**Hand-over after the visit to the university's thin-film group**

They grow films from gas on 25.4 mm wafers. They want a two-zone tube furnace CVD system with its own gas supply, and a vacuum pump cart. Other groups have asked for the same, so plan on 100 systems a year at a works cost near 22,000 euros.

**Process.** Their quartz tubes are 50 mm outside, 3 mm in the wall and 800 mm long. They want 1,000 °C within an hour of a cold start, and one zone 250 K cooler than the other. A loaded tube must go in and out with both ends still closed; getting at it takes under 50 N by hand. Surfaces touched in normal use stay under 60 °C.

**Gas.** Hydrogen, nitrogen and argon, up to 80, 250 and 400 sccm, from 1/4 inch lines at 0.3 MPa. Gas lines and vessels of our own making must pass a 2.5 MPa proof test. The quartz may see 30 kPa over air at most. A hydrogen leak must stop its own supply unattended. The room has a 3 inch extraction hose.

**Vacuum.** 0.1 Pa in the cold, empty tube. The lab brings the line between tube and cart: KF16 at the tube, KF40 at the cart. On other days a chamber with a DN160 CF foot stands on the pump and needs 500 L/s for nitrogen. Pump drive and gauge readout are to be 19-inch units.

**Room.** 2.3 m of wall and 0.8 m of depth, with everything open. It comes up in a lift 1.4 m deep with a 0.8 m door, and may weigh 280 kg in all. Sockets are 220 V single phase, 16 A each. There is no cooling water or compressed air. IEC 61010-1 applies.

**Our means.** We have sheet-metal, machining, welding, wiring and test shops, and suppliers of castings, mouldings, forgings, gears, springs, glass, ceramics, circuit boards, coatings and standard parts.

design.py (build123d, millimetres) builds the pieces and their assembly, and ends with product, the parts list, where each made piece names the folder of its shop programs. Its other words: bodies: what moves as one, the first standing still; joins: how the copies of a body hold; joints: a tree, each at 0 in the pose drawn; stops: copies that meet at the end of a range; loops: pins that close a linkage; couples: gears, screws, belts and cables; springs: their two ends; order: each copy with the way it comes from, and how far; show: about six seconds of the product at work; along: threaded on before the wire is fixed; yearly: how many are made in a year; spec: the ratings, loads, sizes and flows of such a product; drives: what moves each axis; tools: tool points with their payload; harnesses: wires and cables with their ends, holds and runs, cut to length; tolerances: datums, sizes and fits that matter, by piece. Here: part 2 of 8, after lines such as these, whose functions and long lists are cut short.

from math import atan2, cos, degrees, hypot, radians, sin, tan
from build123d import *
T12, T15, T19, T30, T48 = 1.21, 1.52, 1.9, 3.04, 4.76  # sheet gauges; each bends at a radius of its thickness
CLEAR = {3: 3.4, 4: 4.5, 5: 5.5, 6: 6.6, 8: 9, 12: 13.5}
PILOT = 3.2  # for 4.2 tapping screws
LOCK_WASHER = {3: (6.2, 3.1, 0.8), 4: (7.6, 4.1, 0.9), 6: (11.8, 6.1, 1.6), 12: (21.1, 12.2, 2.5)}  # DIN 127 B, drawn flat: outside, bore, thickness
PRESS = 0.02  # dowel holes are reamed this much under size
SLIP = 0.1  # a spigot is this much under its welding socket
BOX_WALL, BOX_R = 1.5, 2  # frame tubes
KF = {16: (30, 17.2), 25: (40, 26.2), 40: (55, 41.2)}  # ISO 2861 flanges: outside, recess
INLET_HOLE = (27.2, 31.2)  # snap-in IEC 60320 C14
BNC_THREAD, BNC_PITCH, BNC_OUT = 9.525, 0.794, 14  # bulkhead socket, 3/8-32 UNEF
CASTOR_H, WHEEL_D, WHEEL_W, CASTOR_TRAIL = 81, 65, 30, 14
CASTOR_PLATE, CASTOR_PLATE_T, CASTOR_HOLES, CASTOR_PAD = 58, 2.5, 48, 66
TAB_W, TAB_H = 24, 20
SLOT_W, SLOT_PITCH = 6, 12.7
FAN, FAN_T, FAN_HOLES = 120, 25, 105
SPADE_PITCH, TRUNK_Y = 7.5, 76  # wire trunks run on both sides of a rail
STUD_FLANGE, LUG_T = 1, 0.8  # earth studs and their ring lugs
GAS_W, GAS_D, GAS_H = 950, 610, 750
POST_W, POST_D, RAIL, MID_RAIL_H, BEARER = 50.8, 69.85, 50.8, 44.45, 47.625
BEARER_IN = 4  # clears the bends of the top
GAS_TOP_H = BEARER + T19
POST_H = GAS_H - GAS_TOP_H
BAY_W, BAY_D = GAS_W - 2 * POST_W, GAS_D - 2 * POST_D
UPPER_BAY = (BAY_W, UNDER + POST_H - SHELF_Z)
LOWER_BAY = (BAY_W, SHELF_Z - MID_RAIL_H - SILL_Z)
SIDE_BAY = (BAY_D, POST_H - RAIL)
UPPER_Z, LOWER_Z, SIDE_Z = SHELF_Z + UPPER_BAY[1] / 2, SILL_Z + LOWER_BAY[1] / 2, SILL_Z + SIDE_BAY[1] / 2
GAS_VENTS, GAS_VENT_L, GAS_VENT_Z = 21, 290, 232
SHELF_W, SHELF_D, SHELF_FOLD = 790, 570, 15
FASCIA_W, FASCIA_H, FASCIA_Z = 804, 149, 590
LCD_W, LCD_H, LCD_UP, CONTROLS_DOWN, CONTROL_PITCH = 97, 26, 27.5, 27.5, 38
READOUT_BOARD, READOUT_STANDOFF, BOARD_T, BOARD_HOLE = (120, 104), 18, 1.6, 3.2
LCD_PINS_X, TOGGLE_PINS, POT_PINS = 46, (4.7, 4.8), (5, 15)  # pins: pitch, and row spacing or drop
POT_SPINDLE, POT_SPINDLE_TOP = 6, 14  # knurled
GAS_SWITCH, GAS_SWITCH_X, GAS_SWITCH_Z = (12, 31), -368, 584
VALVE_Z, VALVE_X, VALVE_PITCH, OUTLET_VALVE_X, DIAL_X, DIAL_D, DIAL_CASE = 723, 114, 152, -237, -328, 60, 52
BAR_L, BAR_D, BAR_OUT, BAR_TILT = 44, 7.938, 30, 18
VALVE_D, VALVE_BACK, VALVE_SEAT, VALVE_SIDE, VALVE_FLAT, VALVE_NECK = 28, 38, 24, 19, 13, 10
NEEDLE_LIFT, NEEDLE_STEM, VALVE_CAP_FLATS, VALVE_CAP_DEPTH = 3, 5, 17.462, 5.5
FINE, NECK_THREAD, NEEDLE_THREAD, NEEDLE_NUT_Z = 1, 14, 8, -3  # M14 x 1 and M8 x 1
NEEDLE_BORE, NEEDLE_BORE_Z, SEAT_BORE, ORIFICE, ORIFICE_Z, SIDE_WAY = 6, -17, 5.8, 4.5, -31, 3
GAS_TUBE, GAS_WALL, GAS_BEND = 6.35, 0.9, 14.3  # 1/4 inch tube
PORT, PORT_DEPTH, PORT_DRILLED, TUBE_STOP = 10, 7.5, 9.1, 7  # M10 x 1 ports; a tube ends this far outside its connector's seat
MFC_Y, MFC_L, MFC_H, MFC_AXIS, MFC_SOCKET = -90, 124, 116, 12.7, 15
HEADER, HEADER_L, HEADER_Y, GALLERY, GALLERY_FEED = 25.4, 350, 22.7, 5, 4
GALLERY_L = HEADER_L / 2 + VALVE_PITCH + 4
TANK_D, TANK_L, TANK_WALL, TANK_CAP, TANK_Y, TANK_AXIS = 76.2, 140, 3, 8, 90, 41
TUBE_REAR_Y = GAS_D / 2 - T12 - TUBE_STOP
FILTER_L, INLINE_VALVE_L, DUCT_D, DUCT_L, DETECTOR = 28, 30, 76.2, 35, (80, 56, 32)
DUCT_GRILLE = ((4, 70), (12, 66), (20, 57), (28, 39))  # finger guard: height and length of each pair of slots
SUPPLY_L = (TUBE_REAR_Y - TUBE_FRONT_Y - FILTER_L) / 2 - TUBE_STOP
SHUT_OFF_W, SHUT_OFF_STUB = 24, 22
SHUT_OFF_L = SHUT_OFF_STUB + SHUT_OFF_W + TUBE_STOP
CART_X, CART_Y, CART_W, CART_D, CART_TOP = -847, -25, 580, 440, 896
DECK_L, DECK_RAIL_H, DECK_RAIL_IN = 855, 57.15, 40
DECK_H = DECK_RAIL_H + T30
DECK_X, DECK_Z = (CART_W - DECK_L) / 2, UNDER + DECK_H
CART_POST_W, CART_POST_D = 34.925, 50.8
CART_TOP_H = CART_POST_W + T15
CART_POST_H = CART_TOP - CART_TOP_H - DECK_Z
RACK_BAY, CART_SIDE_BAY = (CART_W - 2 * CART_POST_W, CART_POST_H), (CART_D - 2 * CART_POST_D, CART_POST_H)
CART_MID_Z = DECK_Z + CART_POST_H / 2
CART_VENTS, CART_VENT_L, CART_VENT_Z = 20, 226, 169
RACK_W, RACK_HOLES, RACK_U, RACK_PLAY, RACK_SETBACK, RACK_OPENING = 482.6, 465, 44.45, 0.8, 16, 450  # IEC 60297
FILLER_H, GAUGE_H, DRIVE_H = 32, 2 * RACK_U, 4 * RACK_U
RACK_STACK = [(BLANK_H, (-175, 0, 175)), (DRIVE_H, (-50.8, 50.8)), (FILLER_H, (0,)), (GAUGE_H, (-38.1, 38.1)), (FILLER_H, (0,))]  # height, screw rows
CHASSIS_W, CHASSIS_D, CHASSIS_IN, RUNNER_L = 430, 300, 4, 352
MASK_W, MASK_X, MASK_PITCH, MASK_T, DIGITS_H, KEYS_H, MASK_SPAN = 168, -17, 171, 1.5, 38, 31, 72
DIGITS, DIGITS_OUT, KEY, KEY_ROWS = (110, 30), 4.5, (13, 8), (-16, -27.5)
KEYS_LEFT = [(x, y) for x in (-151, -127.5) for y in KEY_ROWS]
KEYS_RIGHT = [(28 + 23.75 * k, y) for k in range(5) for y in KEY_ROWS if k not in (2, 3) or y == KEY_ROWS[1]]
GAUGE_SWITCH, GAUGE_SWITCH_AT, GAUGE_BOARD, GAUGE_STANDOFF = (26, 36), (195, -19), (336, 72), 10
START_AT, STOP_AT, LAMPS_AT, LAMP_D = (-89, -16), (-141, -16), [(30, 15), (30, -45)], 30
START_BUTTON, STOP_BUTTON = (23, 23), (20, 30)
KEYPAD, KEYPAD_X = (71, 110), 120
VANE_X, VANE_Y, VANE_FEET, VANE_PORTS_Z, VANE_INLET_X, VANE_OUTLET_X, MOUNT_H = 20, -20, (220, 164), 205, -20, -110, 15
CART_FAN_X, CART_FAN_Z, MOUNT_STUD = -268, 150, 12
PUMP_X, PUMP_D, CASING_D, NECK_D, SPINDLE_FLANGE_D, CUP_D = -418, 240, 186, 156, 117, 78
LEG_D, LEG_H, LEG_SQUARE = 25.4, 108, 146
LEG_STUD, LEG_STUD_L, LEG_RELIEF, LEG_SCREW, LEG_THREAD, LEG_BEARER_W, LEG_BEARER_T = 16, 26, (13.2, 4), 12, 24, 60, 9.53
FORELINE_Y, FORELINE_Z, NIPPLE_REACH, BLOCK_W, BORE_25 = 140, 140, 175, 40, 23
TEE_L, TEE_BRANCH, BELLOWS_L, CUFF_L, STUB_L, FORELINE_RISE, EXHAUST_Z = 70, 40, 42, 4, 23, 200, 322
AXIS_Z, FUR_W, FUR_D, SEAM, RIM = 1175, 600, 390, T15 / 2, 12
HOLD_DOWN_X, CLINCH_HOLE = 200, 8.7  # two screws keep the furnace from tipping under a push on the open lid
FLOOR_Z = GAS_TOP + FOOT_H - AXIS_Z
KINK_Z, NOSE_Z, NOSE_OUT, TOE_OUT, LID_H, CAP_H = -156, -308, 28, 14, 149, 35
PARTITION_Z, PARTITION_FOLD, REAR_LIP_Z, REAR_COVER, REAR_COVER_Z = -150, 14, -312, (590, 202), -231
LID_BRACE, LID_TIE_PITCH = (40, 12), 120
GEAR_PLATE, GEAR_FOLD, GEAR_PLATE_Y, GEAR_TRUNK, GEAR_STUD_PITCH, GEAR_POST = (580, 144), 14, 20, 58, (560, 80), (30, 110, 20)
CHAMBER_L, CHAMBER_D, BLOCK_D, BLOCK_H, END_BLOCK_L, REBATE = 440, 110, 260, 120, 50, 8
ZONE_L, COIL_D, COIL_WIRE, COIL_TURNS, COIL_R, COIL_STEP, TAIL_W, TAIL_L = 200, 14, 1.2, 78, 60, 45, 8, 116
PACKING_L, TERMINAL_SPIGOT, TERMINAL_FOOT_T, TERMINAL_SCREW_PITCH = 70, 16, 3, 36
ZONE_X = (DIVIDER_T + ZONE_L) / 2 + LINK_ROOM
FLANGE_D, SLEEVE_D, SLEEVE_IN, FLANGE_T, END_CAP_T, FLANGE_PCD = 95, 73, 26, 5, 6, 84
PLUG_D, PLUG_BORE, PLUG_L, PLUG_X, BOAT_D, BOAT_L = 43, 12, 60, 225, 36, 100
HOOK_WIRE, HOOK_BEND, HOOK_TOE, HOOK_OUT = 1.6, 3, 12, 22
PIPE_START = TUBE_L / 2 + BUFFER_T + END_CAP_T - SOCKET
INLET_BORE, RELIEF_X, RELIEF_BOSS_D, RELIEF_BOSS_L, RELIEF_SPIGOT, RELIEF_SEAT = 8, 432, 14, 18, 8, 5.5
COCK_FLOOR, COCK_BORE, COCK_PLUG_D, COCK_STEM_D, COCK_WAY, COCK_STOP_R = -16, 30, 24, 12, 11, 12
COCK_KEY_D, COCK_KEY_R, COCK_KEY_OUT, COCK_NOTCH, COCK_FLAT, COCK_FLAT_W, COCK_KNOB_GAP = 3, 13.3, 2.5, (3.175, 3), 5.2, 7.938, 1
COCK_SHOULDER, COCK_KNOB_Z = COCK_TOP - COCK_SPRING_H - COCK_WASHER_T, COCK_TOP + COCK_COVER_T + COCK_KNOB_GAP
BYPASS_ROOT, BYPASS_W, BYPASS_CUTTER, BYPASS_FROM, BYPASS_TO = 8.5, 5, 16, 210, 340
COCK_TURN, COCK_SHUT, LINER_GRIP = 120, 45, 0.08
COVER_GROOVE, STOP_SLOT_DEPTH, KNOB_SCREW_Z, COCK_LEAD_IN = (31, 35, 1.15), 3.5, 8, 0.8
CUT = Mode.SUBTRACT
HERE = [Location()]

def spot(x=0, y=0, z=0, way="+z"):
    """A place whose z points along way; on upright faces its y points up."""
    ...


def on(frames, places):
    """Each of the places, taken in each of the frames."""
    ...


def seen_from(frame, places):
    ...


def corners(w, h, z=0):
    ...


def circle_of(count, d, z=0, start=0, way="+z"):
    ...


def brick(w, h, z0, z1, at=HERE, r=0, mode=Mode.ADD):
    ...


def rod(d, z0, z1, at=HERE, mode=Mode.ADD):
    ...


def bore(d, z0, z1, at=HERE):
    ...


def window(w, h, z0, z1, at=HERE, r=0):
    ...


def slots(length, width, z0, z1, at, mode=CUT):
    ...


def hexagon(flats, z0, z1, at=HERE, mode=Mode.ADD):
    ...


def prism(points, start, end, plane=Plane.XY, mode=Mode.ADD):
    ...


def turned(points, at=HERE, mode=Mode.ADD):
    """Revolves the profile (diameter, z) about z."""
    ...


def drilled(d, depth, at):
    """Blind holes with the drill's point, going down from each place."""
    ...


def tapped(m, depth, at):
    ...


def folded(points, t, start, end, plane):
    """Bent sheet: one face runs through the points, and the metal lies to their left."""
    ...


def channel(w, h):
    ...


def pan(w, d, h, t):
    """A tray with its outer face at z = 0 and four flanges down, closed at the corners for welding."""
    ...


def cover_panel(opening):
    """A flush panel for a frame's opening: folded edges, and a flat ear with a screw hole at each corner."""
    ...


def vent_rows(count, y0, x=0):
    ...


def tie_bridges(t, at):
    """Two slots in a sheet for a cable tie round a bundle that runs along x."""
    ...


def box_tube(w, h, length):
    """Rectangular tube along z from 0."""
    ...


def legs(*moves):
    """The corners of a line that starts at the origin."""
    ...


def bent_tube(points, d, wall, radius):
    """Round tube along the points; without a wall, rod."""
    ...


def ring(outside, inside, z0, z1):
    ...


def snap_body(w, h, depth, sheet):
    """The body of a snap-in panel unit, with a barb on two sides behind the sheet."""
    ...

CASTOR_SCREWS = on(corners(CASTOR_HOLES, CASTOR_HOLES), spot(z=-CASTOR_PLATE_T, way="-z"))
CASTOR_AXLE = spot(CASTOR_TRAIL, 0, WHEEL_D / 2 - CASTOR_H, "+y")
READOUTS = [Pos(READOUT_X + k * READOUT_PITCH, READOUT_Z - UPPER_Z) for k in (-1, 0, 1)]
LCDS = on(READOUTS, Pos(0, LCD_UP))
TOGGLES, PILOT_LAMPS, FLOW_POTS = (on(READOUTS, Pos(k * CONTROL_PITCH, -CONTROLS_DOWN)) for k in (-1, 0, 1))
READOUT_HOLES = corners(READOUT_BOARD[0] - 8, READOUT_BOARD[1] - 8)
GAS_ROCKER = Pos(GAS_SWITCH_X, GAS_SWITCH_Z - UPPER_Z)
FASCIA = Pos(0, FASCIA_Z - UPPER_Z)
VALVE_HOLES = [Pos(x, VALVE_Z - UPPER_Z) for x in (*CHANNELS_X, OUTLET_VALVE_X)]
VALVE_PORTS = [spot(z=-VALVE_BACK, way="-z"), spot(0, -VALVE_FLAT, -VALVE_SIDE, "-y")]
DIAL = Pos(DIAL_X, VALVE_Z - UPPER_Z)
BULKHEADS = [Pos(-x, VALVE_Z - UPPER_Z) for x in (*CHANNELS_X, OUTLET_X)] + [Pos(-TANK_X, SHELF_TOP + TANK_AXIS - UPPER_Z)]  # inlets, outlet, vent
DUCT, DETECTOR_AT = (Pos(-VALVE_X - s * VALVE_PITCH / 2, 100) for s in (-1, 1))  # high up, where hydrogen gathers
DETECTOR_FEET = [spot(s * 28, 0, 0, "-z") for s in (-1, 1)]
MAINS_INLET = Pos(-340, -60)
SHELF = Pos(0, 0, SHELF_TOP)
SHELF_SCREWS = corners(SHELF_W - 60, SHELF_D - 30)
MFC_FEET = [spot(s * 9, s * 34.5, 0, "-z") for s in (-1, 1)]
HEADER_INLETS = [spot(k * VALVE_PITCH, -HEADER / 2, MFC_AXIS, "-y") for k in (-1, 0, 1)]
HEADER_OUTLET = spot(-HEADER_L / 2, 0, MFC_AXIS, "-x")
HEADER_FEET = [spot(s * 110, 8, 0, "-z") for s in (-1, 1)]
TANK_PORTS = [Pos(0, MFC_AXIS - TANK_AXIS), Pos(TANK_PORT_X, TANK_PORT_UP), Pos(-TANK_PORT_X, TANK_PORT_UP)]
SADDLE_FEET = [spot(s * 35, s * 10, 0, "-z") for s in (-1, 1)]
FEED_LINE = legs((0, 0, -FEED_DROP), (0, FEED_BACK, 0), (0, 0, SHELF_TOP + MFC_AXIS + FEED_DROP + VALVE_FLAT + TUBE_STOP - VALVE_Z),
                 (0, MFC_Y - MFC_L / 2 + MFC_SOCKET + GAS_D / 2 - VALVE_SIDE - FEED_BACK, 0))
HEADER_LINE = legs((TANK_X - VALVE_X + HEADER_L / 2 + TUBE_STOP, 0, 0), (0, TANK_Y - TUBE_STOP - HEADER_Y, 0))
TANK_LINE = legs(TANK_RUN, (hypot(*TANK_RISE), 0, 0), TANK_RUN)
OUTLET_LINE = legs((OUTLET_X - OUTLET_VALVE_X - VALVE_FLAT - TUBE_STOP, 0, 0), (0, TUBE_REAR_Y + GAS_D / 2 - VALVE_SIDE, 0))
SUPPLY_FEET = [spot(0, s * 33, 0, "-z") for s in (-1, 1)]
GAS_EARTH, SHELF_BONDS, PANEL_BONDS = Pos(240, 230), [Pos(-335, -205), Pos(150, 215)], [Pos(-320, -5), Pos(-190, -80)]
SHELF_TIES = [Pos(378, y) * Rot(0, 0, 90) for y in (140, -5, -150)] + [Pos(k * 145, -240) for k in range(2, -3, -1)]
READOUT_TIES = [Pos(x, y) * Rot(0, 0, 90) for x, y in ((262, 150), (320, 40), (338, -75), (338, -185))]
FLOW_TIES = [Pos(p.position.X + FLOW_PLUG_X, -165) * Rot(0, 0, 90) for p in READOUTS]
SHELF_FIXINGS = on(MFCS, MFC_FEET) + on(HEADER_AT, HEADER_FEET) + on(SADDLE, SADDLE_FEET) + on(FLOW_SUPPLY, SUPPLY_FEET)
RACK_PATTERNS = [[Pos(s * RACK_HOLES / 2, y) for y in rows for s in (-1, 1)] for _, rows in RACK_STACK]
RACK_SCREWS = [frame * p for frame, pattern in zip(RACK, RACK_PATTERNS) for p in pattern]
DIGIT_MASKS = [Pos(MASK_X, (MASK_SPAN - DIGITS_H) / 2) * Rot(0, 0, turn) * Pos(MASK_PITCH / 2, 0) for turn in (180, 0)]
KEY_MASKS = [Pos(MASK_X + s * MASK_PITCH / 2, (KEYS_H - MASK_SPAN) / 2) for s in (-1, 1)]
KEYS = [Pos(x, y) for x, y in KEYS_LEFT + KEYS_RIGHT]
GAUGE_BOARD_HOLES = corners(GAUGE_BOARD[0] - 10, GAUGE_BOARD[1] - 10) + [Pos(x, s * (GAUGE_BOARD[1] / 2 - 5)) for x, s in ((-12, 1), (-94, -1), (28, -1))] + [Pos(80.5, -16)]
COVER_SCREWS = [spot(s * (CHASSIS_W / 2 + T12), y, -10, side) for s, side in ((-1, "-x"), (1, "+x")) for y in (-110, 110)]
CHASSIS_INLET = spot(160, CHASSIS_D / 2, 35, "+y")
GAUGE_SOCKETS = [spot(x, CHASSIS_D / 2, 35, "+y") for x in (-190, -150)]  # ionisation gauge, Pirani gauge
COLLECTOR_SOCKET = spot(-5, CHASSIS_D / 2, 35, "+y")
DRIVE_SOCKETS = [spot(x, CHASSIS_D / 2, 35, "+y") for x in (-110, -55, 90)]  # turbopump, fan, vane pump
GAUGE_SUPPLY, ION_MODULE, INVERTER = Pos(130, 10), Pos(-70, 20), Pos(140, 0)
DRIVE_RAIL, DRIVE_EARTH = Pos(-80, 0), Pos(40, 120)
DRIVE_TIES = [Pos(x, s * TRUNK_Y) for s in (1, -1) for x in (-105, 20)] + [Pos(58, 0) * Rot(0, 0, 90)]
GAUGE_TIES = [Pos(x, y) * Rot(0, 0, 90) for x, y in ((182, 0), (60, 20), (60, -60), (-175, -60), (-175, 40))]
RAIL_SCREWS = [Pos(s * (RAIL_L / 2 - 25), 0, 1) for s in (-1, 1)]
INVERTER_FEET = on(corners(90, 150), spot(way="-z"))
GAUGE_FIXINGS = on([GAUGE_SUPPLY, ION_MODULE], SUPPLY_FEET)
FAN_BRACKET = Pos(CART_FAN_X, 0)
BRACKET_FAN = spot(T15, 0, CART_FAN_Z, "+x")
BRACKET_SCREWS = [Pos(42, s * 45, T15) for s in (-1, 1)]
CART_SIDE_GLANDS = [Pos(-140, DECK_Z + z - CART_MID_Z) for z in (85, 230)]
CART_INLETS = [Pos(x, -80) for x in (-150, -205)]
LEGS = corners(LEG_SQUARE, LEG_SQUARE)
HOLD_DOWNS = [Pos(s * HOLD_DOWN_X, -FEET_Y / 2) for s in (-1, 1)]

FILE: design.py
LID_TIES = [Pos(LID_TIE_PITCH, 0), Rot(0, 0, 90), Pos(-LID_TIE_PITCH, 0)]
LID_EARTH, BASE_EARTH = spot(20, FUR_D / 2, 60, "-y"), Pos(-20, 165, FLOOR_Z)
BASE_BOND, COVER_BOND, CAP_BOND = Pos(45, 150, FLOOR_Z), Pos(-70, -10), spot(-60, 150, LID_H + CAP_H - T15, "-z")
REAR = spot(0, FUR_D / 2, REAR_COVER_Z, "+y")
REAR_SCREWS = [Pos(x, s * (REAR_COVER[1] / 2 - 10), T12) for x in (-275, 0, 275) for s in (-1, 1)]
REAR_FANS = [spot(s * 190, 0, 0, "-z") for s in (-1, 1)]
REAR_GLAND, REAR_SWITCH = Pos(100, -45, T12), Pos(100, 40, T12)
GEAR = spot(0, GEAR_PLATE_Y, (REAR_LIP_Z + PARTITION_Z - PARTITION_FOLD) / 2, "+y")
GEAR_STUDS = corners(*GEAR_STUD_PITCH)
GEAR_RAILS = [Pos(s * 135, 0) for s in (1, -1)]
GEAR_TIES = [Pos(x, s * GEAR_TRUNK) for s in (1, -1) for x in (188, 66, -79, -187)] + [Rot(0, 0, 90)]
ZONE = Pos(ZONE_X, 0)
COILS = [Rot((k - 1.5) * COIL_STEP, 0, 0) * spot(-ZONE_L / 2, 0, -COIL_R, "+x") for k in range(4)]
LINKS = [Rot(k * COIL_STEP, 0, 0) * spot(x, 0, -COIL_R * cos(radians(COIL_STEP / 2)), side)
         for k, x, side in ((-1, -ZONE_L / 2, "-x"), (0, ZONE_L / 2, "+x"), (1, -ZONE_L / 2, "-x"))]
TAILS = [spot(ZONE_L / 2, c.position.Y, c.position.Z, "+x") for c in COILS[::3]]
TERMINALS = [spot((ZONE_L + T12) / 2, c.position.Y, -BLOCK_H - T12, "-z") for c in COILS[::3]]
TERMINAL_SCREWS = [Pos(0, s * TERMINAL_SCREW_PITCH / 2, TERMINAL_FOOT_T) for s in (-1, 1)]
PROBE = spot(z=-BLOCK_H - T12, way="-z")
PROBE_SCREWS = [Pos(s * 18, 0, 2) for s in (-1, 1)]
FLANGE_SCREWS = circle_of(3, FLANGE_PCD, 0, 30)
RELIEF_TEE = spot(z=RELIEF_X - PIPE_START, way="-x")
HOOK_LINE = legs((0, HOOK_TOE, 0), (0, 0, PLUG_L + HOOK_OUT), (0, -HOOK_TOE, 0), (0, 0, -HOOK_TOE), (0, HOOK_TOE - 2 * HOOK_WIRE, 0))
PURGE_PIN, PURGE_PINS = (3, 3), circle_of(2, 30, -5, way="-z")  # for a pin spanner
COCK_SCREWS = corners(29, 29)
COCK_KEY, COCK_STEM_FLAT = Pos(0, COCK_KEY_R), spot(0, COCK_FLAT, COCK_KNOB_Z + KNOB_SCREW_Z, "+y")
COCK_SIDE_WAY = Rot(0, 0, -COCK_TURN) * spot(way="-x")
DETENT = Pos(-COCK_STOP_R, 0)
DIMPLE = Rot(0, 0, -COCK_SHUT) * DETENT * spot(way="-z")
BYPASS = Edge.make_circle(BYPASS_ROOT + BYPASS_CUTTER / 2, start_angle=BYPASS_FROM, end_angle=BYPASS_TO)


# ---------------------------------------------------------------- Standard parts
def shank(m, length):
    turned([(0, 0), (m, 0), (m, 0.1 * m - length), (0.8 * m, -length), (0, -length)])


def make_cap_screw(m, length):
    head, key = {3: (5.5, 2.5), 4: (7, 3), 5: (8.5, 4), 6: (10, 5), 8: (13, 6), 12: (18, 10)}[m]
    with BuildPart() as p:
        turned([(0, 0), (head, 0), (head, 0.9 * m), (head - 0.2 * m, m), (0, m)])
        shank(m, length)
        hexagon(key, 0.45 * m, m, mode=CUT)
    return p.part


def make_button_screw(m, length):
    head, key = {3: (5.7, 2), 4: (7.6, 2.5), 5: (9.5, 3), 6: (10.5, 4)}[m]
    with BuildPart() as p:
        turned([(0, 0), (head, 0), (head, 0.08 * m), (0.8 * head, 0.34 * m), (0.42 * head, 0.55 * m), (0, 0.55 * m)])
        shank(m, length)
        hexagon(key, 0.22 * m, m, mode=CUT)
    return p.part


def make_tapping_screw():
    with BuildPart() as p:
        turned([(0, -9.5), (0.8, -9.5), (4.2, -6.1), (4.2, 0), (8, 0), (8, 2), (5.2, 3.4), (0, 3.4)])
        window(4, 1, 1.6, 3.4, [Rot(0, 0, 0), Rot(0, 0, 90)])
    return p.part


def make_hex_bolt(m, length, flats, head):
    with BuildPart() as p:
        hexagon(flats, 0, head)
        shank(m, length)
    return p.part


def make_nut(m, flats, height):
    with BuildPart() as p:
        hexagon(flats, 0, height)
        bore(m, 0, height)
    return p.part


def make_lock_nut():
    with BuildPart() as p:
        hexagon(7, 0, 3.2)
        turned([(0, 3.2), (6.6, 3.2), (5.6, 5), (0, 5)])
        bore(4, 0, 5)
    return p.part


def make_clinch_nut():
    with BuildPart() as p:
        turned([(6, -0.9), (CLINCH_HOLE, -0.9), (CLINCH_HOLE, 0), (11, 0), (11, 4), (6, 4)])
    return p.part


def make_lock_washer(m):
    outside, inside, t = LOCK_WASHER[m]
    with BuildPart() as p:
        add(ring(outside, inside, 0, t))
        window(outside, 0.1 * m, 0, t, Pos(outside / 2, 0))
    return p.part


def make_earth_nut():
    with BuildPart() as p:
        turned([(0, 0), (10, 0), (10, 0.8), (6, 1.6), (0, 1.6)])
        hexagon(7, 0, 4.6)
        bore(4, 0, 4.6)
    return p.part


def make_pin(d, z0, z1):
    with BuildPart() as p:
        rod(d, z0, z1)
    return p.part


def make_o_ring(inside, cord):
    with BuildPart() as p:
        Torus((inside + cord) / 2, cord / 2)
    return p.part


def make_cable_gland(m):
    cap, top, grip = {12: (16.7, 22, 7), 16: (21.2, 25, 9.8)}[m]
    neck = 0.8 * (m + 3)
    with BuildPart() as p:
        turned([(0, -8), (m, -8), (m, 0), (neck, 3.5), (neck, 5.5), (cap, 5.5), (cap, top - 6), (neck, top), (0, top)])
        hexagon(m + 3, 0, 3.5)
        bore(grip, -8, top)
    return p.part


def make_round_socket():
    with BuildPart() as p:
        rod(16, -8, 16)
        hexagon(20, 0, 5)
        bore(13, 5.5, 16)
        rod(9, 5.5, 15.5)  # contact insert
    return p.part


def make_collector_socket():
    with BuildPart() as p:
        rod(BNC_THREAD, -8, BNC_OUT)
        hexagon(13, 0, 2.5)
        bore(8.3, BNC_OUT - 8, BNC_OUT)
        rod(4.7, 0, BNC_OUT - 3)  # insulator
    return p.part


def make_tie_mount():
    with BuildPart() as p:
        brick(19, 19, 0, 1.5, r=2)
        brick(9, 7, 1.5, 5)
        window(5.5, 7, 1.5, 3.5)
    return p.part


def make_rocker_switch(w, h, sheet):
    with BuildPart() as p:
        snap_body(w - 3, h - 4, 20, sheet)
        brick(w, h, 0, 2, r=1)
        prism([(4 - h / 2, 2), (h / 2 - 4, 2), (h / 2 - 4, 3), (0, 3.5), (4 - h / 2, 6.5)], 2 - w / 2, w / 2 - 2, Plane.YZ)
        brick(4.8, 0.8, -28, -20, [Pos(0, (k - 1.5) * SPADE_PITCH) for k in range(4)])
    return p.part


def make_fan_frame():
    with BuildPart() as p:
        brick(FAN, FAN, 0, FAN_T, r=6)
        bore(FAN - 4, 0, FAN_T)
        brick(FAN - 2, 5, 0, 3, [Rot(0, 0, 0), Rot(0, 0, 90)])
        turned([(0, 0), (42, 0), (42, 3), (34, 3), (34, 20), (0, 20)])
        bore(CLEAR[4], 0, FAN_T, corners(FAN_HOLES, FAN_HOLES))
    return p.part


def make_fan_impeller():
    with BuildPart() as p:
        rod(42, 4, 23)
        brick(38, 26, -0.6, 0.6, on(circle_of(7, 73, 13.5), Rot(35, 0, 0)))
        bore(34.2, 4, 20.1)
    return p.part


# ---------------------------------------------------------------- Castors and tabs of both frames
def make_castor_plate():
    with BuildPart() as p:
        brick(CASTOR_PLATE, CASTOR_PLATE, -CASTOR_PLATE_T, 0, r=5)
        turned([(0, -1), (42, -1), (42, -7), (10, -7), (10, -11.2), (16, -11.2), (16, -13), (0, -13)])
        bore(CLEAR[5], -CASTOR_PLATE_T, 0, CASTOR_SCREWS)
    return p.part


def make_castor_fork():
    axle, inner, outer = WHEEL_D / 2 - CASTOR_H, WHEEL_W / 2 + 1.2, WHEEL_W / 2 + 3.7
    with BuildPart() as p:
        prism([(-23, -7.1), (-23, -36), (CASTOR_TRAIL + 8, axle - 20, 8), (CASTOR_TRAIL + 8, -22), (28, -18), (28, -7.1)], -outer, outer, Plane.XZ)
        window(80, 2 * inner, -CASTOR_H, -11.1)
        prism([(27, -8), (42, -7.5), (56, -13), (55, -15.5), (42, -10.5), (27, -11)], -inner, inner, Plane.XZ)  # brake pedal
        bore(10.1, -12, -6)
        rod(8, -outer - 1.5, outer + 1.5, CASTOR_AXLE)
    return p.part


def make_castor_wheel():
    half = WHEEL_W / 2
    with BuildPart() as p:
        turned([(8.1, -half - 1), (18, -half - 1), (18, -half), (WHEEL_D, -half, 5), (WHEEL_D, half, 5), (18, half), (18, half + 1), (8.1, half + 1)])
    return p.part


def make_castor_pad():
    with BuildPart() as p:
        brick(CASTOR_PAD, CASTOR_PAD, 0, T48, r=4)
        bore(5, 0, T48, corners(CASTOR_HOLES, CASTOR_HOLES))
    return p.part


def make_panel_tab():
    with BuildPart() as p:
        brick(TAB_W, TAB_H, -T48, 0)
        bore(4, -T48, 0)
    return p.part


# ---------------------------------------------------------------- Gas cabinet: frame and panels
def make_cabinet_post():
    return box_tube(POST_W, POST_D, POST_H)


def make_cabinet_sill():
    return box_tube(RAIL, RAIL, BAY_W)


def make_cabinet_side_rail():
    return box_tube(RAIL, RAIL, BAY_D)


def make_cabinet_mid_rail():
    with BuildPart() as p:
        add(box_tube(RAIL, MID_RAIL_H, BAY_W))
        bore(PILOT, -5, 0, seen_from(PLACES["Cabinet mid rail"][0], on(SHELF, SHELF_SCREWS)))
    return p.part


def make_long_bearer():
    return box_tube(BEARER, BEARER, GAS_W - 2 * BEARER_IN)


def make_cross_bearer():
    return box_tube(BEARER, BEARER, GAS_D - 2 * (BEARER_IN + BEARER))


def make_cabinet_top():
    with BuildPart() as p:
        pan(GAS_W, GAS_D, GAS_TOP_H, T19)
        bore(7, -T19, 0, HOLD_DOWNS)
    return p.part


def make_hold_down_pad():
    """The furnace's floor lands on it as the rubber feet give."""
    return ring(30, 8, 0, T19)


def shelf_tray():
    half = SHELF_W / 2
    folded([(-half, SHELF_FOLD), (-half, -T15), (half, -T15), (half, SHELF_FOLD)], T15, -SHELF_D / 2, SHELF_D / 2, Plane.XZ)


def make_cabinet_floor():
    with BuildPart() as p:
        shelf_tray()
    return p.part


def make_gas_shelf():
    with BuildPart() as p:
        shelf_tray()
        bore(5, -T15, T15, SHELF_SCREWS + SHELF_FIXINGS)
        bore(4, -T15, 0, [GAS_EARTH, *SHELF_BONDS])
        tie_bridges(T15, SHELF_TIES + READOUT_TIES + FLOW_TIES)
    return p.part


def make_lower_panel():
    with BuildPart() as p:
        cover_panel(LOWER_BAY)
    return p.part


def make_cabinet_side_panel():
    with BuildPart() as p:
        cover_panel(SIDE_BAY)
        slots(GAS_VENT_L, SLOT_W, -T12, 0, vent_rows(GAS_VENTS, GAS_VENT_Z - SIDE_Z))
    return p.part


def readout_openings(frame, switch_w):
    window(LCD_W + 0.6, LCD_H + 0.6, -2, 2, seen_from(frame, LCDS))
    window(switch_w, GAS_SWITCH[1] - 3.8, -2, 2, seen_from(frame, GAS_ROCKER))
    for d, places in ((6.2, TOGGLES), (3.2, PILOT_LAMPS), (7.2, FLOW_POTS)):
        bore(d, -2, 2, seen_from(frame, places))


def make_gas_panel():
    with BuildPart() as p:
        cover_panel(UPPER_BAY)
        readout_openings(Location(), GAS_SWITCH[0] - 2.8)
        bore(14.2, -T12, 0, VALVE_HOLES)
        bore(DIAL_CASE + 0.2, -T12, 0, DIAL)
        bore(4.2, -T12, 0, on(READOUTS, READOUT_HOLES))
    return p.part


def make_readout_fascia():
    with BuildPart() as p:
        brick(FASCIA_W, FASCIA_H, 0, T15, r=1)
        readout_openings(FASCIA, GAS_SWITCH[0] - 1.4)  # the switch's barbs pass
    return p.part


def make_port_panel():
    with BuildPart() as p:
        cover_panel(UPPER_BAY)
        bore(12.4, -T12, 0, BULKHEADS)
        window(*INLET_HOLE, -T12, 0, MAINS_INLET)
        for y, length in DUCT_GRILLE:
            slots(length, SLOT_W, -T12, 0, on(DUCT, [Pos(0, -y), Pos(0, y)]))
        bore(5, 0, T12, on(DETECTOR_AT, DETECTOR_FEET))
    return p.part


def make_extraction_spigot():
    """For a 3 inch extraction hose, which draws air in through the side louvres and past all gas fittings."""
    return ring(DUCT_D, DUCT_D - 2 * BOX_WALL, 0, DUCT_L)


# ---------------------------------------------------------------- Needle valves; z runs out along the needle
def gas_port(at):
    """M10 x 1 ports with a flat floor."""
    bore(PORT - FINE, -PORT_DRILLED, 0, at)
    bore(PORT, -PORT_DEPTH, 0, at)


def needle_bonnet():
    """Neck with M14 x 1 outside and M8 x 1 inside, the seal bore with its lead-in, and the seat."""
    core = NEEDLE_THREAD - FINE
    turned([(0, -T12), (NECK_THREAD, -T12), (NECK_THREAD, VALVE_NECK - 0.7), (NECK_THREAD - 1.4, VALVE_NECK), (0, VALVE_NECK)])
    turned([(0, VALVE_NECK), (NEEDLE_THREAD, VALVE_NECK), (NEEDLE_THREAD, NEEDLE_NUT_Z), (core, NEEDLE_NUT_Z), (core, NEEDLE_NUT_Z - 2),
            (NEEDLE_BORE, NEEDLE_NUT_Z - 3.5), (NEEDLE_BORE, NEEDLE_BORE_Z), (SEAT_BORE, NEEDLE_BORE_Z), (SEAT_BORE, -VALVE_SEAT), (0, -VALVE_SEAT)], mode=CUT)
    drilled(ORIFICE, -ORIFICE_Z, HERE)


def make_panel_valve_body():
    with BuildPart() as p:
        turned([(0, -VALVE_BACK), (VALVE_D - 1, -VALVE_BACK), (VALVE_D, 0.5 - VALVE_BACK), (VALVE_D, -T12), (0, -T12)])
        window(VALVE_D, 4, -VALVE_BACK, 0, [Pos(0, s * (VALVE_FLAT + 2)) for s in (-1, 1)])
        needle_bonnet()
        gas_port(VALVE_PORTS)
        bore(SIDE_WAY, -VALVE_FLAT, 0, VALVE_PORTS[1])
    return p.part


def make_valve_needle():
    """The stem's end is knurled, and bites into the bar."""
    shoulder, land, stem = VALVE_NECK - NEEDLE_LIFT, NEEDLE_BORE - 0.1, NEEDLE_STEM + PRESS
    with BuildPart() as p:
        turned([(0, -VALVE_SEAT - 3), (ORIFICE - 1.5, -VALVE_SEAT - 3), (ORIFICE + 0.3, 0.6 - VALVE_SEAT), (ORIFICE + 0.3, 2 - VALVE_SEAT),
                (4.2, 3 - VALVE_SEAT), (4.2, -16), (land, -14.5), (land, -13), (3.6, -13), (3.6, -11),
                (land, -11), (land, -2.4), (NEEDLE_THREAD, -1.4), (NEEDLE_THREAD, shoulder - 0.6), (NEEDLE_THREAD - 1.2, shoulder),
                (stem, shoulder), (stem, BAR_OUT + 3), (4.4, BAR_OUT + 3.8), (0, BAR_OUT + 3.8)])
    return p.part


def make_valve_cap():
    with BuildPart() as p:
        hexagon(VALVE_CAP_FLATS, -VALVE_CAP_DEPTH, 2.5)
        turned([(17, 2.5), (22, 2.5), (22, 1)], mode=CUT)
        bore(NECK_THREAD, -VALVE_CAP_DEPTH, 0)
        bore(NECK_THREAD + 0.3, -1.6, 0)  # thread relief
        bore(NEEDLE_STEM + 0.3, 0, 2.5)
    return p.part


def make_panel_valve_nut():
    with BuildPart() as p:
        add(make_nut(NECK_THREAD, 18, 3.5))
        turned([(0, 0), (NECK_THREAD + FINE, 0), (NECK_THREAD, FINE / 2), (0, FINE / 2)], mode=CUT)  # clears the neck's run-out
    return p.part


def make_valve_bar():
    with BuildPart() as p:
        rod(BAR_D, -BAR_L / 2, BAR_L / 2)
        chamfer(p.edges().filter_by(GeomType.CIRCLE), 0.8)
        bore(NEEDLE_STEM, -BAR_D, BAR_D, spot(way="+y"))
    return p.part


# ---------------------------------------------------------------- Gas lines
def make_supply_tube():
    return ring(GAS_TUBE, GAS_TUBE - 2 * GAS_WALL, 0, SUPPLY_L)


def make_hydrogen_tube():
    return ring(GAS_TUBE, GAS_TUBE - 2 * GAS_WALL, 0, SUPPLY_L - SHUT_OFF_L)


def gas_line(points):
    with BuildPart() as p:
        bent_tube(points, GAS_TUBE, GAS_WALL, GAS_BEND)
    return p.part


def make_feed_tube():
    return gas_line(FEED_LINE)


def make_header_tube():
    return gas_line(HEADER_LINE)


def make_tank_tube():
    return gas_line(TANK_LINE)


def make_outlet_tube():
    return gas_line(OUTLET_LINE)


def make_gas_header():
    with BuildPart() as p:
        brick(HEADER_L, HEADER, 0, HEADER)
        drilled(GALLERY, GALLERY_L, HEADER_OUTLET)
        gas_port([*HEADER_INLETS, HEADER_OUTLET])
        bore(GALLERY_FEED, -HEADER / 2, 0, HEADER_INLETS)
        tapped(4, 8, HEADER_FEET)
    return p.part


def make_tank_shell():
    return ring(TANK_D, TANK_D - 2 * TANK_WALL, TANK_CAP - TANK_L, -TANK_CAP)


def tank_end():
    """A disc with a spigot for the shell, and a bevel for the weld."""
    spigot = TANK_D - 2 * TANK_WALL - 3 * SLIP
    turned([(0, 0), (TANK_D - 2, 0), (TANK_D, -1), (TANK_D, 1.5 - TANK_CAP), (TANK_D - 3, -TANK_CAP), (spigot, -TANK_CAP), (spigot, -TANK_CAP - 1.5),
            (spigot - 1, -TANK_CAP - 2), (0, -TANK_CAP - 2)])


def make_tank_bottom():
    with BuildPart() as p:
        tank_end()
        bore(PORT, -TANK_CAP - 2, 0)
    return p.part


def make_tank_cap():
    with BuildPart() as p:
        tank_end()
        bore(PORT, -TANK_CAP - 2, 0, TANK_PORTS)
    return p.part


def make_tank_saddle():
    with BuildPart() as p:
        folded([(-45, 26), (-45, 0), (45, 0), (45, 26)], T19, -42, 42, Plane.YZ)
        bore(TANK_D, -50, 50, spot(z=TANK_AXIS, way="+y"))
        window(34, 16, 0, 10, [Pos(0, s * 45) for s in (-1, 1)])  # runs through the bends, under the tank
        bore(CLEAR[4], -T19, 0, SADDLE_FEET)
    return p.part


def ferrule_end(at=HERE):
    """Hexagon and ferrule nut of a 1/4 inch tube fitting, from its seat at z = 0."""
    hexagon(14, 0, 5, at)
    rod(11, 5, 9, at)
    hexagon(14, 9, TUBE_STOP + MFC_SOCKET, at)
    bore(GAS_TUBE, TUBE_STOP, TUBE_STOP + MFC_SOCKET, at)


def make_tube_connector():
    with BuildPart() as p:
        ferrule_end()
        rod(PORT, -6, 0)
        bore(4.5, -6, TUBE_STOP)
    return p.part


def make_bulkhead_union():
    with BuildPart() as p:
        ferrule_end(spot(way="-z"))
        hexagon(16, -5, 0)
        rod(12, 0, 22)
        bore(4.5, -TUBE_STOP, 22)
        bore(GAS_TUBE, 14, 22)
    return p.part


def make_ferrule_nut():
    with BuildPart() as p:
        hexagon(15, -8, 5)
        bore(12, -8, 0)
        bore(GAS_TUBE + 0.1, 0, 5)
    return p.part


def inline_valve(length):
    """Screws into an M10 x 1 port, and ends in a tube stub."""
    hexagon(16, 0, INLINE_VALVE_L)
    rod(PORT, -6, 0)
    rod(GAS_TUBE, INLINE_VALVE_L, length)
    bore(4, -6, length)


def make_check_valve():
    with BuildPart() as p:
        inline_valve(HEADER_Y - HEADER / 2 - (MFC_Y + MFC_L / 2 - MFC_SOCKET))
    return p.part


def make_relief_valve():
    """Opens at 20 kPa, and is tight under vacuum; its stub is led to extraction. One guards the tank, one the tube between its two valves"""
    with BuildPart() as p:
        inline_valve(TUBE_REAR_Y - TANK_Y - TANK_L)
        rod(4, 8, INLINE_VALVE_L - 8)  # its poppet, seated
    return p.part


def make_gas_filter():
    with BuildPart() as p:
        hexagon(19, -FILTER_L / 2, FILTER_L / 2)
        ferrule_end([spot(z=FILTER_L / 2), spot(z=-FILTER_L / 2, way="-z")])
        bore(4.5, -FILTER_L, FILTER_L)
    return p.part


def make_shut_off_valve():
    """Its tube stub sits straight in the hydrogen bulkhead. Drawn open; a spring shuts it when its coil loses current."""
    far, coil = SHUT_OFF_STUB + SHUT_OFF_W, spot(z=SHUT_OFF_STUB + SHUT_OFF_W / 2, way="+y")
    with BuildPart() as p:
        rod(GAS_TUBE, 0, SHUT_OFF_STUB)
        brick(SHUT_OFF_W, 20, SHUT_OFF_STUB, far, r=1)
        ferrule_end(Pos(0, 0, far))
        turned([(0, 10), (SHUT_OFF_W - 2, 10), (SHUT_OFF_W - 2, 40, 2), (0, 40)], coil)
        bore(3, 0, SHUT_OFF_L)
    return p.part


def make_hydrogen_detector():
    w, h, depth = DETECTOR
    with BuildPart() as p:
        brick(w, h, 0, depth, r=4)
        turned([(0, depth), (24, depth), (24, depth + 14, 2), (0, depth + 14)])  # sintered flame arrester
        brick(48, 8, 10, 22, Pos(0, -h / 2 - 4))  # terminals
        bore(4, -8, 0, DETECTOR_FEET)
    return p.part


def make_flow_controller():
    body = MFC_L - 2 * (TUBE_STOP + MFC_SOCKET)
    with BuildPart() as p:
        brick(25.4, body, 0, 25.4)
        brick(30, body, 25.4, MFC_H - 6, r=2)
        brick(12, 40, MFC_H - 6, MFC_H, r=2)  # 15-pin D-sub
        ferrule_end([spot(0, -body / 2, MFC_AXIS, "-y"), spot(0, body / 2, MFC_AXIS, "+y")])
        bore(4.5, -MFC_L / 2, MFC_L / 2, spot(z=MFC_AXIS, way="+y"))
        bore(4, -8, 0, MFC_FEET)
    return p.part

def make_power_supply():
    with BuildPart() as p:
        brick(82, 99, 0, 36, r=1)
        window(82, 14, 16, 36, Pos(0, 42.5))  # screw terminals stand on this step
        brick(6, 8, 16, 20, [Pos(k * 9.5, 43) for k in range(-3, 4)])
        bore(4, -8, 0, SUPPLY_FEET)
    return p.part


def make_mains_inlet():
    with BuildPart() as p:
        snap_body(INLET_HOLE[0] - 0.2, INLET_HOLE[1] - 0.2, 22, T12)
        brick(31, 35, 0, 3, r=2)
        window(24, 16, -15, 3, Pos(0, 5), r=2)
        brick(2, 4, -15, 2, [Pos(-7, 3), Pos(0, 7), Pos(7, 3)])
        brick(0.8, 4.8, -30, -22, [Pos(k * SPADE_PITCH, 0) for k in (-1, 0, 1)])
    return p.part


# ---------------------------------------------------------------- Gas cabinet: instruments
def make_dial_gauge():
    with BuildPart() as p:
        turned([(0, -26), (DIAL_CASE, -26), (DIAL_CASE, 0), (DIAL_D, 0), (DIAL_D, 6), (DIAL_D - 6, 10), (DIAL_D - 10, 10),
                (DIAL_D - 10, 8), (DIAL_D - 12, 8), (DIAL_D - 12, 5), (0, 5)])
        snap_body(DIAL_CASE - 0.2, 4, 10, T12)
        hexagon(17, -VALVE_BACK, -26)
        bore(PORT, -PORT_DEPTH, 0, VALVE_PORTS[0])
        turned([(0, 0.95), (3.1, 0.95), (3.1, 2.05), (1.55, 2.05), (1.55, 5), (0, 5)], mode=CUT)  # bearing of the pointer's arbor
        window(4, 0.6, 4.7, 5, [Rot(0, 0, -45 + 27 * k) * Pos(20, 0) for k in range(11)])
    return p.part


def make_dial_pointer():
    with BuildPart() as p:
        turned([(0, 1), (3, 1), (3, 2), (1.5, 2), (1.5, 5.05), (5, 5.05), (5, 7), (0, 7)])
        prism([(-2, -13), (2, -13), (0.8, 16), (-0.8, 16)], 6.4, 7)
    return p.part


def make_readout_board():
    with BuildPart() as p:
        brick(*READOUT_BOARD, 0, BOARD_T)
        bore(BOARD_HOLE, 0, BOARD_T, READOUT_HOLES)
    return p.part


def make_flow_display():
    with BuildPart() as p:
        brick(LCD_W, LCD_H, -7, T15)
        brick(LCD_W + 4, LCD_H + 6, -8.6, -7)
        brick(2.5, 20, -READOUT_STANDOFF, -8.6, [Pos(s * LCD_PINS_X, 0) for s in (-1, 1)])
    return p.part


def make_bonding_stud():
    with BuildPart() as p:
        rod(9, 0, STUD_FLANGE)
        rod(4, STUD_FLANGE, 12)
    return p.part


def make_flow_potentiometer():
    with BuildPart() as p:
        rod(17, -10, -T12)
        rod(7, -T12, 6)
        brick(15, 9, -4, -2.5, Pos(0, 3.5 - POT_PINS[1]))
        brick(0.8, 0.4, -READOUT_STANDOFF, -4, [Pos(k * POT_PINS[0], -POT_PINS[1]) for k in (-1, 0, 1)])
        bore(5.1, -8, 6)
        bore(13, -8, -5)
    return p.part


def make_potentiometer_spindle():
    with BuildPart() as p:
        rod(5, -7.9, 6.2)
        rod(12, -7.9, -5.1)  # wiper carrier, captive in the can
        rod(POT_SPINDLE, 6.2, POT_SPINDLE_TOP)
    return p.part


def make_flow_knob():
    with BuildPart() as p:
        turned([(0, 7), (14, 7), (14, 4), (22, 4), (22, 8), (20, 9), (20, 17), (17, 17), (17, 15), (0, 15)])
        bore(POT_SPINDLE - 2 * PRESS, 7, POT_SPINDLE_TOP)
    return p.part


def make_flow_knob_grip():
    with BuildPart() as p:
        turned([(0, 15), (17, 15), (17, 22, 1.5), (0, 22)])
        window(1, 7, 21.5, 22, Pos(0, 3.5))
    return p.part


def make_toggle_switch():
    with BuildPart() as p:
        brick(13, 8, -12, -T12)
        brick(10, 0.8, -READOUT_STANDOFF, -12, [Pos(0, s * TOGGLE_PINS[1] / 2) for s in (-1, 1)])
        turned([(0, -T12), (6, -T12), (6, 6.5), (2.7, 6.5), (3.3, 16, 1.2), (0, 16)])
    return p.part


def make_led():
    with BuildPart() as p:
        turned([(0, -READOUT_STANDOFF), (5, -READOUT_STANDOFF), (5, -2.4), (3.8, -2.4), (3.8, -1.4), (3, -1.4), (3, 2.8, 1.4), (0, 2.8)])
    return p.part


# ---------------------------------------------------------------- Pump cart: frame and panels
def make_cart_deck():
    with BuildPart() as p:
        pan(DECK_L, CART_D, DECK_H, T30)
        for d, places in ((CLEAR[LEG_SCREW], on(Pos(PUMP_X, 0), LEGS)), (CLEAR[6], on(Pos(VANE_X, VANE_Y), corners(*VANE_FEET))),
                          (CLEAR[4], on(FAN_BRACKET, BRACKET_SCREWS))):
            bore(d, -2 * T30, 0, on(Pos(-DECK_X, 0), places))
    return p.part


def make_deck_rail():
    return box_tube(RAIL, DECK_RAIL_H, DECK_L - 14)


def make_leg_bearer():
    """Lies under the deck from rail to rail, and takes two of the turbopump's legs."""
    with BuildPart() as p:
        brick(LEG_BEARER_W, CART_D - 2 * DECK_RAIL_IN - RAIL, -LEG_BEARER_T, 0)
        bore(CLEAR[LEG_SCREW], -LEG_BEARER_T, 0, [Pos(0, s * LEG_SQUARE / 2) for s in (-1, 1)])
    return p.part


def make_cart_post():
    return box_tube(CART_POST_W, CART_POST_D, CART_POST_H)


def make_cart_bearer():
    return box_tube(CART_POST_W, CART_POST_W, CART_W - 2 * BEARER_IN)


def make_cart_top():
    with BuildPart() as p:
        pan(CART_W, CART_D, CART_TOP_H, T15)
    return p.part


def make_left_rack_rail():
    with BuildPart() as p:
        folded([(0, 25.5), (0, 0), ((RACK_BAY[0] - RACK_OPENING) / 2, 0)], T48, 0, CART_POST_H, Plane.XY)
        bore(4, -T48, 0, [spot((RACK_BAY[0] - RACK_HOLES) / 2, 0, s.position.Z - DECK_Z, "-y") for s in RACK_SCREWS[::2]])
    return p.part


def make_right_rack_rail():
    with BuildPart() as p:
        add(make_left_rack_rail())
        mirror(about=Plane.YZ, mode=Mode.REPLACE)
    return p.part


def make_chassis_runner():
    with BuildPart() as p:
        folded([(60, 0), (0, 0), (0, -22)], T19, -RUNNER_L / 2, RUNNER_L / 2, Plane.XZ)
    return p.part


def cart_side():
    cover_panel(CART_SIDE_BAY)
    slots(CART_VENT_L, SLOT_W, -T12, 0, vent_rows(CART_VENTS, CART_VENT_Z - CART_MID_Z))


def make_cart_right_panel():
    with BuildPart() as p:
        cart_side()
    return p.part


def make_cart_left_panel():
    with BuildPart() as p:
        cart_side()
        bore(KF[25][0] + 3, -T12, 0, Pos(-FORELINE_Y, DECK_Z + FORELINE_Z - CART_MID_Z))
        bore(16.2, -T12, 0, CART_SIDE_GLANDS)
    return p.part


def make_cart_rear_panel():
    with BuildPart() as p:
        cover_panel(RACK_BAY)
        slots(150, SLOT_W, -T12, 0, [row for x in (-110, 110) for row in vent_rows(12, -290, x) + vent_rows(8, 180, x)])
        bore(KF[16][0] + 3, -T12, 0, Pos(-VANE_X - VANE_OUTLET_X, DECK_Z + EXHAUST_Z - CART_MID_Z))
        window(*INLET_HOLE, -T12, 0, CART_INLETS)
    return p.part


def make_fan_bracket():
    with BuildPart() as p:
        folded([(0, CART_FAN_Z + 68), (0, 0), (55, 0)], T15, -68, 68, Plane.XZ)
        bore(FAN - 5, -T15, 0, BRACKET_FAN)
        bore(CLEAR[4], -T15, 0, on(BRACKET_FAN, corners(FAN_HOLES, FAN_HOLES)) + BRACKET_SCREWS)
    return p.part


# ---------------------------------------------------------------- Rack units
def rack_plate(k):
    brick(RACK_W, RACK_STACK[k][0] - RACK_PLAY, -T19, 0, r=1)
    slots(7, CLEAR[4], -T19, 0, RACK_PATTERNS[k])


def make_blank_panel():
    with BuildPart() as p:
        rack_plate(0)
    return p.part


def make_filler_panel():
    with BuildPart() as p:
        rack_plate(2)
    return p.part


def make_drive_panel():
    with BuildPart() as p:
        rack_plate(1)
        window(RACK_W - RACK_HOLES, CLEAR[4], -T19, 0, [Pos(s * RACK_W / 2, y) for y in RACK_STACK[1][1] for s in (-1, 1)])  # its screw slots are open
        for (w, h), at in ((START_BUTTON, START_AT), (STOP_BUTTON, STOP_AT), (KEYPAD, (KEYPAD_X, 0))):
            window(w - 3.8, h - 3.8, -T19, 0, Pos(*at))
        bore(22.3, -T19, 0, [Pos(*at) for at in LAMPS_AT])
    return p.part


def make_gauge_panel():
    with BuildPart() as p:
        rack_plate(3)
        window(DIGITS[0] + 1, DIGITS[1] + 1, -T19, 0, on(DIGIT_MASKS, Pos(DIGITS_OUT, 0)))
        window(KEY[0] + 1, KEY[1] + 1, -T19, 0, KEYS)
        window(GAUGE_SWITCH[0] - 2.8, GAUGE_SWITCH[1] - 3.8, -T19, 0, Pos(*GAUGE_SWITCH_AT))
        bore(4.2, -T19, 0, on(Pos(MASK_X, 0), GAUGE_BOARD_HOLES))
    return p.part


def make_display_mask():
    with BuildPart() as p:
        brick(MASK_W, DIGITS_H, 0, MASK_T)
        window(DIGITS[0] + 0.6, DIGITS[1] + 0.6, 0, MASK_T, Pos(DIGITS_OUT, 0))
    return p.part


def key_mask(frame, keys):
    with BuildPart() as p:
        brick(MASK_W, KEYS_H, 0, MASK_T)
        window(KEY[0] + 0.8, KEY[1] + 0.8, 0, MASK_T, seen_from(frame, [Pos(x, y) for x, y in keys]), r=1.5)
    return p.part


def make_left_key_mask():
    return key_mask(KEY_MASKS[0], KEYS_LEFT)


def make_right_key_mask():
    return key_mask(KEY_MASKS[1], KEYS_RIGHT)


def cover_height(unit):
    """From a chassis floor up to the top of its cover."""
    return unit - 2 * CHASSIS_IN


def chassis(unit, sockets, ties):
    half, top = CHASSIS_W / 2, cover_height(unit) - 2 * T12
    folded([(-half, top), (-half, -T12), (half, -T12), (half, top)], T12, 2 * T12 + 0.3 - CHASSIS_D / 2, CHASSIS_D / 2, Plane.XZ)
    folded([(0, -T12), (CHASSIS_D / 2, -T12), (CHASSIS_D / 2, top + T12)], T12, 2 * T12 - half, half - 2 * T12, Plane.YZ)
    bore(PILOT, -3 * T12, 0, on(Pos(0, 0, cover_height(unit)), COVER_SCREWS))
    bore(16.2, -T12, 0, sockets)
    window(*INLET_HOLE, -T12, 0, CHASSIS_INLET)
    bore(4, -T12, 0, DRIVE_EARTH)
    tie_bridges(T12, ties)


def make_gauge_chassis():
    with BuildPart() as p:
        chassis(GAUGE_H, GAUGE_SOCKETS, GAUGE_TIES)
        bore(BNC_THREAD + 0.2, -T12, 0, COLLECTOR_SOCKET)
        bore(5, 0, T12, GAUGE_FIXINGS)
    return p.part


def make_drive_chassis():
    with BuildPart() as p:
        chassis(DRIVE_H, DRIVE_SOCKETS, DRIVE_TIES)
        bore(5, 0, T12, on(INVERTER, INVERTER_FEET))
        bore(CLEAR[4], -3, 0, on(DRIVE_RAIL, RAIL_SCREWS))
    return p.part


def make_chassis_cover():
    with BuildPart() as p:
        folded(channel(CHASSIS_W + 2 * T12, 18), T12, -CHASSIS_D / 2, CHASSIS_D / 2 - 3, Plane.XZ)
        slots(100, 4, -T12, 0, [row for x in (-120, 0, 120) for row in vent_rows(8, 0, x)])
        bore(5, -T12, 0, COVER_SCREWS)
    return p.part


def make_gauge_board():
    with BuildPart() as p:
        brick(*GAUGE_BOARD, 0, BOARD_T)
        bore(BOARD_HOLE, 0, BOARD_T, GAUGE_BOARD_HOLES)
    return p.part


def make_vacuum_display():
    with BuildPart() as p:
        brick(*DIGITS, -GAUGE_STANDOFF, MASK_T - 0.5)
    return p.part


def make_gauge_key():
    with BuildPart() as p:
        brick(6, 6, -GAUGE_STANDOFF, -4)
        brick(*KEY, -4, MASK_T + 1.5, r=1.5)
    return p.part


def make_square_button(w, h):
    with BuildPart() as p:
        snap_body(w - 4, h - 4, 28, T19)
        brick(w, h, 0, 2, r=1.5)
        brick(w - 3, h - 3, 2, 6, r=1.5)
        brick(2.8, 0.5, -35, -28, corners(8, 10))
    return p.part


def make_signal_lamp():
    with BuildPart() as p:
        turned([(0, -42), (19, -42), (19, -18), (22, -18), (22, 0), (LAMP_D, 0), (LAMP_D, 8, 3), (0, 8)])
    return p.part


def make_inverter_keypad():
    with BuildPart() as p:
        snap_body(KEYPAD[0] - 4, KEYPAD[1] - 4, 16, T19)
        brick(*KEYPAD, 0, 4, r=2)
        window(66, 33, 2, 4, Pos(0, 34))
        window(64, 64, 1, 2, Pos(0, -20))
        keypad_keys(2, 4, CUT)
    return p.part


def keypad_keys(z0, z1, mode=Mode.ADD):
    brick(15, 11, z0, z1, [Pos(k * 22, y) for k in (-1, 0, 1) for y in (0, -19)], 2, mode)
    brick(25, 12, z0, z1, [Pos(s * 17, -40) for s in (-1, 1)], 2, mode)


def make_keypad_mat():
    with BuildPart() as p:
        brick(64, 64, 1, 2, Pos(0, -20))
        keypad_keys(2, 5.5)
    return p.part


def make_keypad_display():
    with BuildPart() as p:
        brick(66, 33, 2, 4, Pos(0, 34))
    return p.part
